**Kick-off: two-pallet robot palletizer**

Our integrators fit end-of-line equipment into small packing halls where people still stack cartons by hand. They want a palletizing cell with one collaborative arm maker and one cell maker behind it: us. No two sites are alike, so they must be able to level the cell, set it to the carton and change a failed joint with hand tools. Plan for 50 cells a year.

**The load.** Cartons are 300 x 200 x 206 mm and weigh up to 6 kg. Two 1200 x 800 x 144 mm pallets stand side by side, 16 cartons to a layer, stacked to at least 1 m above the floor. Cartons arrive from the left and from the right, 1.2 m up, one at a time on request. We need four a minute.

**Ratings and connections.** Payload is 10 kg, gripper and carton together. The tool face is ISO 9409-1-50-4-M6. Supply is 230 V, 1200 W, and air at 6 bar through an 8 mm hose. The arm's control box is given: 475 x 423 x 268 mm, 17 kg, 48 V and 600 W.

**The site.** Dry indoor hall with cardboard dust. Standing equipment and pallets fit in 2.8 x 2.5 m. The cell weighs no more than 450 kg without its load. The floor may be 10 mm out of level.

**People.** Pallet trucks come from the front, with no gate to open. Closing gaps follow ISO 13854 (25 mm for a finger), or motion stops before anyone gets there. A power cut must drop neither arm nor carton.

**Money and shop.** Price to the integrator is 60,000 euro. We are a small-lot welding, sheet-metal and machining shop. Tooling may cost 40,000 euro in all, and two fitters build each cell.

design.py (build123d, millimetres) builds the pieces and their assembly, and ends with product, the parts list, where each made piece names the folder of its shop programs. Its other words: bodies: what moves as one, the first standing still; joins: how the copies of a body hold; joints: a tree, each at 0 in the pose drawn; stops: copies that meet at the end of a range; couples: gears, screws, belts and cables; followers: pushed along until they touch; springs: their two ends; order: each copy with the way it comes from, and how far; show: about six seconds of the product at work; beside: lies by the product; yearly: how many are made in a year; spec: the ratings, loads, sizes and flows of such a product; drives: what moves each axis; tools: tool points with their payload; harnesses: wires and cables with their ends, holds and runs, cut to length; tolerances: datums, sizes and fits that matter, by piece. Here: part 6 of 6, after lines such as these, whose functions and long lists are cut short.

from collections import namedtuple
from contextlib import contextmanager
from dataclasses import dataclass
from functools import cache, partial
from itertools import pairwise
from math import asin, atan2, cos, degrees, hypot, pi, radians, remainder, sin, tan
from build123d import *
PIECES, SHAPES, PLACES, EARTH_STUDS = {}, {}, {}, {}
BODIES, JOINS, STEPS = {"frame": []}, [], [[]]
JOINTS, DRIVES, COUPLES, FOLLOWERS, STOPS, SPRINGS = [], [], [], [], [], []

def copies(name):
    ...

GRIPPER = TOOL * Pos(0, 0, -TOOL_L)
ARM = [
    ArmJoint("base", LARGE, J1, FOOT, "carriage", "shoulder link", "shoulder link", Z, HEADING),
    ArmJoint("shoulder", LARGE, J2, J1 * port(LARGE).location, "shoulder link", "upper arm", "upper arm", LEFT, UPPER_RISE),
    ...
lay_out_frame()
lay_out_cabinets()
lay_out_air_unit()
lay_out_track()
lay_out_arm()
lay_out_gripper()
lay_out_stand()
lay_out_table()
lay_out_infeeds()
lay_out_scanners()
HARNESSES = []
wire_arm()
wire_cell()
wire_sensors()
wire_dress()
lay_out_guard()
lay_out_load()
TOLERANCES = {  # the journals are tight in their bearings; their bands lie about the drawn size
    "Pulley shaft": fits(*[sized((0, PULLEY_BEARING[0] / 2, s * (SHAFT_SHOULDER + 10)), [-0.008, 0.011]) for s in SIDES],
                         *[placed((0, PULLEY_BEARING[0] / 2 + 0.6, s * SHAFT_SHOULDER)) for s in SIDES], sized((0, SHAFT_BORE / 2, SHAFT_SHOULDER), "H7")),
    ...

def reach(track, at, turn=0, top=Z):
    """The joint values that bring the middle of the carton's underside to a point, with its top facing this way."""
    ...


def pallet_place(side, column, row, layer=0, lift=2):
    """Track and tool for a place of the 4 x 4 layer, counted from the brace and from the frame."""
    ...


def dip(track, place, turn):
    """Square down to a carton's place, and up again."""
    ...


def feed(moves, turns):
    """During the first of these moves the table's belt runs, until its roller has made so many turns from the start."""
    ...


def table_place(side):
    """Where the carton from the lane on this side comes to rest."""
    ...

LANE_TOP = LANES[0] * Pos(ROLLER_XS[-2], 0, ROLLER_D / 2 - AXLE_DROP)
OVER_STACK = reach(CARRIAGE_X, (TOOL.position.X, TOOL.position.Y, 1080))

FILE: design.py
SHOW = [
    (OVER_STACK, 0.8), (reach(450, (450, -380, 1120)), 0.5), (reach(-100, (-780, 330, 1380), 90), 1.4), *dip(-350, LANE_TOP, 180),
    *feed(dip(600, table_place(-1), 180), 2), (reach(50, (-630, 330, 1220), 90), 1.4), (pallet_place(-1, 0, 2, 4), 1.4), (pallet_place(-1, 0, 2, 2), 0.6),
    *[(pallet_place(-1, 0, 0, lift=lift), 0.5) for lift in (240, 120, 2, 120, 240)], (pallet_place(-1, 0, 2, 2), 0.6), (pallet_place(-1, 0, 2, 4), 0.6),
    (reach(300, (-380, 330, 1220), 90), 1.6), *feed(dip(400, table_place(1), 180), 0),
    (reach(480, (-200, 330, 1220), 90), 1.1), (reach(450, (450, -380, 1120)), 1.2), (OVER_STACK, 0.6), ({"track": 0, **{j.name: 0 for j in ARM}}, 0.8),
]

if __name__ == "__main__":
    assembly = Compound(children=[
        *copies("Base rail"),  # Base rail
        *copies("Base cross tube"),  # Base cross tube
        *copies("Floor beam"),  # Floor beam
        *copies("Foot pad"),  # Foot pad
        *copies("Frame leg"),  # Frame leg
        *copies("Station leg"),  # Station leg
        *copies("Side post"),  # Side post
        *copies("Middle post"),  # Middle post
        *copies("Front top rail"),  # Front top rail
        *copies("Station cross tube"),  # Station cross tube
        *copies("Top cross tube"),  # Top cross tube
        *copies("Rear top rail"),  # Rear top rail
        *copies("Brace"),  # Brace
        *copies("Track pad"),  # Track pad
        *copies("Cabinet flat"),  # Cabinet flat
        *copies("Control box flat"),  # Control box flat
        *copies("Tube plug 80x3"),  # Tube plug 80x3
        *copies("Tube plug 80x6"),  # Tube plug 80x6
        *copies("Nut M16"),  # Nut M16
        *copies("Frame foot"),  # Frame foot
        *copies("Cabinet"),  # Cabinet
        *copies("Earth stud"),  # Earth stud
        *copies("Serrated washer M4"),  # Serrated washer M4
        *copies("Nut M4"),  # Nut M4
        *copies("Serrated washer M8"),  # Serrated washer M8
        *copies("Button screw M8x30"),  # Button screw M8x30
        *copies("Nut M8"),  # Nut M8
        *copies("Mounting plate"),  # Mounting plate
        *copies("Track servo drive"),  # Track servo drive
        *copies("Tapping screw 4.2x9.5"),  # Tapping screw 4.2x9.5
        *copies("Power supply"),  # Power supply
        *copies("DIN rail"),  # DIN rail
        *copies("Safety relay"),  # Safety relay
        *copies("Mains breaker"),  # Mains breaker
        *copies("Main switch"),  # Main switch
        *copies("Main switch handle"),  # Main switch handle
        *copies("Cable gland"),  # Cable gland
        *copies("Sensor cable gland"),  # Sensor cable gland
        *copies("Gland locknut"),  # Gland locknut
        *copies("Arm control box"),  # Arm control box
        *copies("Button screw M8x16"),  # Button screw M8x16
        *copies("Sensor hub"),  # Sensor hub
        *copies("Stop station base"),  # Stop station base
        *copies("Button screw M4x8"),  # Button screw M4x8
        *copies("Stop station lid"),  # Stop station lid
        *copies("Emergency stop button"),  # Emergency stop button
        *copies("Reset socket"),  # Reset socket
        *copies("Air bracket"),  # Air bracket
        *copies("Air service unit"),  # Air service unit
        *copies("Regulator fitting"),  # Regulator fitting
        *copies("Regulator nut"),  # Regulator nut
        *copies("Regulator knob"),  # Regulator knob
        *copies("Shut-off valve"),  # Shut-off valve
        *copies("Shut-off handle"),  # Shut-off handle
        *copies("Cap screw M4x45"),  # Cap screw M4x45
        *copies("Track beam"),  # Track beam
        *copies("Slot nut"),  # Slot nut
        *copies("Limit switch"),  # Limit switch
        *copies("Button screw M6x20"),  # Button screw M6x20
        *copies("Profile rail"),  # Profile rail
        *copies("Cap screw M5x20"),  # Cap screw M5x20
        *copies("Ball block"),  # Ball block
        *copies("End plate"),  # End plate
        *copies("Cap screw M6x20, thread lock"),  # Cap screw M6x20, thread lock
        *copies("Buffer"),  # Buffer
        *copies("Track head"),  # Track head
        *copies("Pulley shaft"),  # Pulley shaft
        *copies("Timing pulley"),  # Timing pulley
        *copies("Set screw M6x8, thread lock"),  # Set screw M6x8, thread lock
        *copies("Support ring"),  # Support ring
        *copies("Bearing 55x100 inner ring"),  # Bearing 55x100 inner ring
        *copies("Bearing 55x100 outer ring"),  # Bearing 55x100 outer ring
        *copies("Circlip"),  # Circlip
        *copies("Drive bush"),  # Drive bush
        *copies("Set screw M6x12, thread lock"),  # Set screw M6x12, thread lock
        *copies("Timing belt"),  # Timing belt
        *copies("Cap screw M6x45"),  # Cap screw M6x45
        *copies("Cap screw M6x16"),  # Cap screw M6x16
        *copies("Carriage plate"),  # Carriage plate
        *copies("Striker"),  # Striker
        *copies("Belt anchor"),  # Belt anchor
        *copies("Cap screw M6x16, thread lock"),  # Cap screw M6x16, thread lock
        *copies("Cap screw M5x12, thread lock"),  # Cap screw M5x12, thread lock
        *copies("Belt block"),  # Belt block
        *copies("Belt clamp"),  # Belt clamp
        *copies("Cap screw M6x100"),  # Cap screw M6x100
        *copies("Cap screw M6x90"),  # Cap screw M6x90
        *copies("Beam clamp"),  # Beam clamp
        *copies("Cap screw M6x40"),  # Cap screw M6x40
        *copies("Gearhead"),  # Gearhead
        *copies("Gearhead output"),  # Gearhead output
        *copies("Gearhead sun"),  # Gearhead sun
        *copies("Track servo motor"),  # Track servo motor
        *copies("Track servo rotor"),  # Track servo rotor
        *copies("Cap screw M5x16, thread lock"),  # Cap screw M5x16, thread lock
        *copies("Adapter plate"),  # Adapter plate
        *copies("Cap screw M8x25, thread lock"),  # Cap screw M8x25, thread lock
        *copies("Switch magnet"),  # Switch magnet
        *copies("Button screw M4x20, thread lock"),  # Button screw M4x20, thread lock
        *copies("Riser"),  # Riser
        *copies("Cap screw M8x30, thread lock"),  # Cap screw M8x30, thread lock
        *copies("Dowel 8x20"),  # Dowel 8x20
        *copies("Chain tray"),  # Chain tray
        *copies("Chain bracket"),  # Chain bracket
        *copies("Button screw M6x25, thread lock"),  # Button screw M6x25, thread lock
        *copies("Energy chain end"),  # Energy chain end
        *copies("Cap screw M4x35, thread lock"),  # Cap screw M4x35, thread lock
        *copies("Energy chain"),  # Energy chain
        *copies("Arm foot"),  # Arm foot
        *copies("Base socket"),  # Base socket
        *copies("Large housing"),  # Large housing
        *copies("Large motor carrier"),  # Large motor carrier
        *copies("Brake pin bush"),  # Brake pin bush
        *copies("Large stator"),  # Large stator
        *copies("Large windings"),  # Large windings
        *copies("Lead grommet"),  # Lead grommet
        *copies("Large rotor shaft"),  # Large rotor shaft
        *copies("Large rotor"),  # Large rotor
        *copies("Bearing 20x27 inner ring"),  # Bearing 20x27 inner ring
        *copies("Bearing 20x27 outer ring"),  # Bearing 20x27 outer ring
        *copies("Bearing 30x42 inner ring"),  # Bearing 30x42 inner ring
        *copies("Bearing 30x42 outer ring"),  # Bearing 30x42 outer ring
        *copies("Large seal plate"),  # Large seal plate
        *copies("Large shaft seal"),  # Large shaft seal
        *copies("Parallel key"),  # Parallel key
        *copies("Large flexspline"),  # Large flexspline
        *copies("Large circular spline"),  # Large circular spline
        *copies("Large wave generator"),  # Large wave generator
        *copies("Cap screw M5x50, thread lock"),  # Cap screw M5x50, thread lock
        *copies("Large output seal"),  # Large output seal
        *copies("Large output flange"),  # Large output flange
        *copies("Large wave washer"),  # Large wave washer
        *copies("Large cable tube"),  # Large cable tube
        *copies("Brake spring"),  # Brake spring
        *copies("Brake pin"),  # Brake pin
        *copies("Large clutch hub"),  # Large clutch hub
        *copies("Large brake star wheel"),  # Large brake star wheel
        *copies("Large clutch washer"),  # Large clutch washer
        *copies("Large clutch spring"),  # Large clutch spring
        *copies("Large clutch shim"),  # Large clutch shim
        *copies("Shaft circlip 30"),  # Shaft circlip 30
        *copies("Large motor encoder disc"),  # Large motor encoder disc
        *copies("Standoff M3x12"),  # Standoff M3x12
        *copies("Large heat sink plate"),  # Large heat sink plate
        *copies("Brake solenoid"),  # Brake solenoid
        *copies("Brake solenoid plunger"),  # Brake solenoid plunger
        *copies("Standoff M3x5"),  # Standoff M3x5
        *copies("Thermal pad"),  # Thermal pad
        *copies("Large drive board"),  # Large drive board
        *copies("Standoff M3x35"),  # Standoff M3x35
        *copies("Large output encoder ring"),  # Large output encoder ring
        *copies("Set screw M3x8, thread lock"),  # Set screw M3x8, thread lock
        *copies("Countersunk screw M5x12, thread lock"),  # Countersunk screw M5x12, thread lock
        *copies("Large seam band"),  # Large seam band
        *copies("Shoulder collar"),  # Shoulder collar
        *copies("Upper arm tube"),  # Upper arm tube
        *copies("Upper elbow collar"),  # Upper elbow collar
        *copies("Collar pin"),  # Collar pin
        *copies("Medium housing"),  # Medium housing
        *copies("Medium motor carrier"),  # Medium motor carrier
        *copies("Medium stator"),  # Medium stator
        *copies("Medium windings"),  # Medium windings
        *copies("Medium rotor shaft"),  # Medium rotor shaft
        *copies("Medium rotor"),  # Medium rotor
        *copies("Bearing 15x21 inner ring"),  # Bearing 15x21 inner ring
        *copies("Bearing 15x21 outer ring"),  # Bearing 15x21 outer ring
        *copies("Bearing 25x37 inner ring"),  # Bearing 25x37 inner ring
        *copies("Bearing 25x37 outer ring"),  # Bearing 25x37 outer ring
        *copies("Medium seal plate"),  # Medium seal plate
        *copies("Medium shaft seal"),  # Medium shaft seal
        *copies("Medium flexspline"),  # Medium flexspline
        *copies("Medium circular spline"),  # Medium circular spline
        *copies("Medium wave generator"),  # Medium wave generator
        *copies("Medium output seal"),  # Medium output seal
        *copies("Medium output flange"),  # Medium output flange
        *copies("Medium wave washer"),  # Medium wave washer
        *copies("Cap screw M4x12, thread lock"),  # Cap screw M4x12, thread lock
        *copies("Medium cable tube"),  # Medium cable tube
        *copies("Medium clutch hub"),  # Medium clutch hub
        *copies("Medium brake star wheel"),  # Medium brake star wheel
        *copies("Medium clutch washer"),  # Medium clutch washer
        *copies("Medium clutch spring"),  # Medium clutch spring
        *copies("Medium clutch shim"),  # Medium clutch shim
        *copies("Shaft circlip 25"),  # Shaft circlip 25
        *copies("Medium motor encoder disc"),  # Medium motor encoder disc
        *copies("Medium heat sink plate"),  # Medium heat sink plate
        *copies("Medium drive board"),  # Medium drive board
        *copies("Standoff M3x14"),  # Standoff M3x14
        *copies("Medium output encoder ring"),  # Medium output encoder ring
        *copies("Elbow bend"),  # Elbow bend
        *copies("Countersunk screw M4x10, thread lock"),  # Countersunk screw M4x10, thread lock
        *copies("Medium seam band"),  # Medium seam band
        *copies("Lower elbow collar"),  # Lower elbow collar
        *copies("Forearm tube"),  # Forearm tube
        *copies("Wrist collar"),  # Wrist collar
        *copies("Small housing"),  # Small housing
        *copies("Small motor carrier"),  # Small motor carrier
        *copies("Small stator"),  # Small stator
        *copies("Small windings"),  # Small windings
        *copies("Small rotor shaft"),  # Small rotor shaft
        *copies("Small rotor"),  # Small rotor
        *copies("Bearing 12x18 inner ring"),  # Bearing 12x18 inner ring
        *copies("Bearing 12x18 outer ring"),  # Bearing 12x18 outer ring
        *copies("Bearing 20x32 inner ring"),  # Bearing 20x32 inner ring
        *copies("Bearing 20x32 outer ring"),  # Bearing 20x32 outer ring
        *copies("Small seal plate"),  # Small seal plate
        *copies("Small shaft seal"),  # Small shaft seal
        *copies("Small flexspline"),  # Small flexspline
        *copies("Small circular spline"),  # Small circular spline
        *copies("Small wave generator"),  # Small wave generator
        *copies("Cap screw M3x30, thread lock"),  # Cap screw M3x30, thread lock
        *copies("Small output seal"),  # Small output seal
        *copies("Small output flange"),  # Small output flange
        *copies("Small wave washer"),  # Small wave washer
        *copies("Cap screw M3x10, thread lock"),  # Cap screw M3x10, thread lock
        *copies("Small cable tube"),  # Small cable tube
        *copies("Small clutch hub"),  # Small clutch hub
        *copies("Small brake star wheel"),  # Small brake star wheel
        *copies("Small clutch washer"),  # Small clutch washer
        *copies("Small clutch spring"),  # Small clutch spring
        *copies("Small clutch shim"),  # Small clutch shim
        *copies("Shaft circlip 20"),  # Shaft circlip 20
        *copies("Small motor encoder disc"),  # Small motor encoder disc
        *copies("Small heat sink plate"),  # Small heat sink plate
        *copies("Small drive board"),  # Small drive board
        *copies("Standoff M3x25"),  # Standoff M3x25
        *copies("Small output encoder ring"),  # Small output encoder ring
        *copies("Countersunk screw M3x8, thread lock"),  # Countersunk screw M3x8, thread lock
        *copies("Small seam band"),  # Small seam band
        *copies("Wrist 3 drive board"),  # Wrist 3 drive board
        *copies("Tool flange"),  # Tool flange
        *copies("Tool board"),  # Tool board
        *copies("Button screw M3x5, thread lock"),  # Button screw M3x5, thread lock
        *copies("Tool socket"),  # Tool socket
        *copies("Dowel 6x12"),  # Dowel 6x12
        *copies("Large cap gasket"),  # Large cap gasket
        *copies("Large cap"),  # Large cap
        *copies("Button screw M3x8, thread lock"),  # Button screw M3x8, thread lock
        *copies("Shoulder cap"),  # Shoulder cap
        *copies("Threaded insert M5"),  # Threaded insert M5
        *copies("Medium cap gasket"),  # Medium cap gasket
        *copies("Medium cap"),  # Medium cap
        *copies("Small cap gasket"),  # Small cap gasket
        *copies("Small cap"),  # Small cap
        *copies("Gripper spacer"),  # Gripper spacer
        *copies("Plenum"),  # Plenum
        *copies("Plenum gasket"),  # Plenum gasket
        *copies("Suction plate"),  # Suction plate
        *copies("Countersunk screw M3x10, thread lock"),  # Countersunk screw M3x10, thread lock
        *copies("Suction face"),  # Suction face
        *copies("O-ring 14x2"),  # O-ring 14x2
        *copies("Vacuum ejector"),  # Vacuum ejector
        *copies("Button screw M4x10, thread lock"),  # Button screw M4x10, thread lock
        *copies("Gripper pad"),  # Gripper pad
        *copies("Wrist pad"),  # Wrist pad
        *copies("Upper arm strap"),  # Upper arm strap
        *copies("Forearm strap"),  # Forearm strap
        *copies("Stand cross bar"),  # Stand cross bar
        *copies("Stand rail"),  # Stand rail
        *copies("Table rail"),  # Table rail
        *copies("Left stand post"),  # Left stand post
        *copies("Button screw M8x60"),  # Button screw M8x60
        *copies("Stand post"),  # Stand post
        *copies("Saddle"),  # Saddle
        *copies("Button screw M6x12"),  # Button screw M6x12
        *copies("Short stand post"),  # Short stand post
        *copies("Profile cap"),  # Profile cap
        *copies("Stand foot"),  # Stand foot
        *copies("Stand tie"),  # Stand tie
        *copies("Button screw M8x12"),  # Button screw M8x12
        *copies("Table bearer"),  # Table bearer
        *copies("Gusset"),  # Gusset
        *copies("Gusset cover"),  # Gusset cover
        *copies("Pick table"),  # Pick table
        *copies("Idler roller axle"),  # Idler roller axle
        *copies("Idler roller"),  # Idler roller
        *copies("Motor roller axle"),  # Motor roller axle
        *copies("Motor roller"),  # Motor roller
        *copies("Table belt"),  # Table belt
        *copies("Nut M6"),  # Nut M6
        *copies("Button screw M6x50"),  # Button screw M6x50
        *copies("Carton sensor"),  # Carton sensor
        *copies("Left channel"),  # Left channel
        *copies("Guide clamp"),  # Guide clamp
        *copies("Tapping screw 4.8x16"),  # Tapping screw 4.8x16
        *copies("Side guide"),  # Side guide
        *copies("Stud M8x100, thread lock"),  # Stud M8x100, thread lock
        *copies("Stud M8x80, thread lock"),  # Stud M8x80, thread lock
        *copies("Roller axle"),  # Roller axle
        *copies("Conveyor roller"),  # Conveyor roller
        *copies("Brake roller axle"),  # Brake roller axle
        *copies("Brake roller"),  # Brake roller
        *copies("Cross tie"),  # Cross tie
        *copies("End stop"),  # End stop
        *copies("Right channel"),  # Right channel
        *copies("Button screw M6x16"),  # Button screw M6x16
        *copies("Button screw M6x10"),  # Button screw M6x10
        *copies("Headed link"),  # Headed link
        *copies("Infeed link"),  # Infeed link
        *copies("Scanner bracket"),  # Scanner bracket
        *copies("Safety scanner"),  # Safety scanner
        *copies("Button screw M5x10"),  # Button screw M5x10
        *copies("P-clip 8"),  # P-clip 8
        *copies("Button screw M5x8"),  # Button screw M5x8
        *copies("Tie mount"),  # Tie mount
        *copies("Cabinet lid"),  # Cabinet lid
        *copies("Lid gasket"),  # Lid gasket
        *copies("Cam lock"),  # Cam lock
        *copies("P-clip 13"),  # P-clip 13
        *copies("P-clip 16"),  # P-clip 16
        *copies("Button screw M5x8, thread lock"),  # Button screw M5x8, thread lock
        *copies("Line guide"),  # Line guide
        *copies("Scanner guard"),  # Scanner guard
        *copies("Light pallet"),  # Light pallet
        *copies("Carton"),  # Carton
        *copies("Euro pallet"),  # Euro pallet
    ])

product = {
    "name": "Two-pallet cobot palletizer: six-axis robot arm on a belt track",
    "yearly": 50,
    "pieces": PIECES,
    "bodies": BODIES,
    "joins": JOINS,
    "joints": JOINTS,
    "stops": STOPS,
    "couples": COUPLES,
    "followers": FOLLOWERS,
    "springs": SPRINGS,
    "drives": DRIVES,
    "tools": [{"on": "Tool flange-1", "at": GRIPPER.position, "payload_kg": 10}],  # the arm's rating: gripper and carton together
    "harnesses": HARNESSES,
    "tolerances": TOLERANCES,
    # the pallets and their cartons stand loose on the floor, and the scanner's guard is anchored to it
    "beside": [copy for copy in BODIES["frame"] if PIECES[copy.rsplit("-", 1)[0]].get("prop") or copy == "Scanner guard-1"],
    "order": STEPS[0],
    "show": [{"move": move, "seconds": seconds} for move, seconds in SHOW],
    # grams: an estimate; the 28.9 kg arm in a cell of about 310 kg, and 46 kg of pallets and empty cartons
    "spec": {"grams": 356000, "volts": 230, "watts": 1200},
}
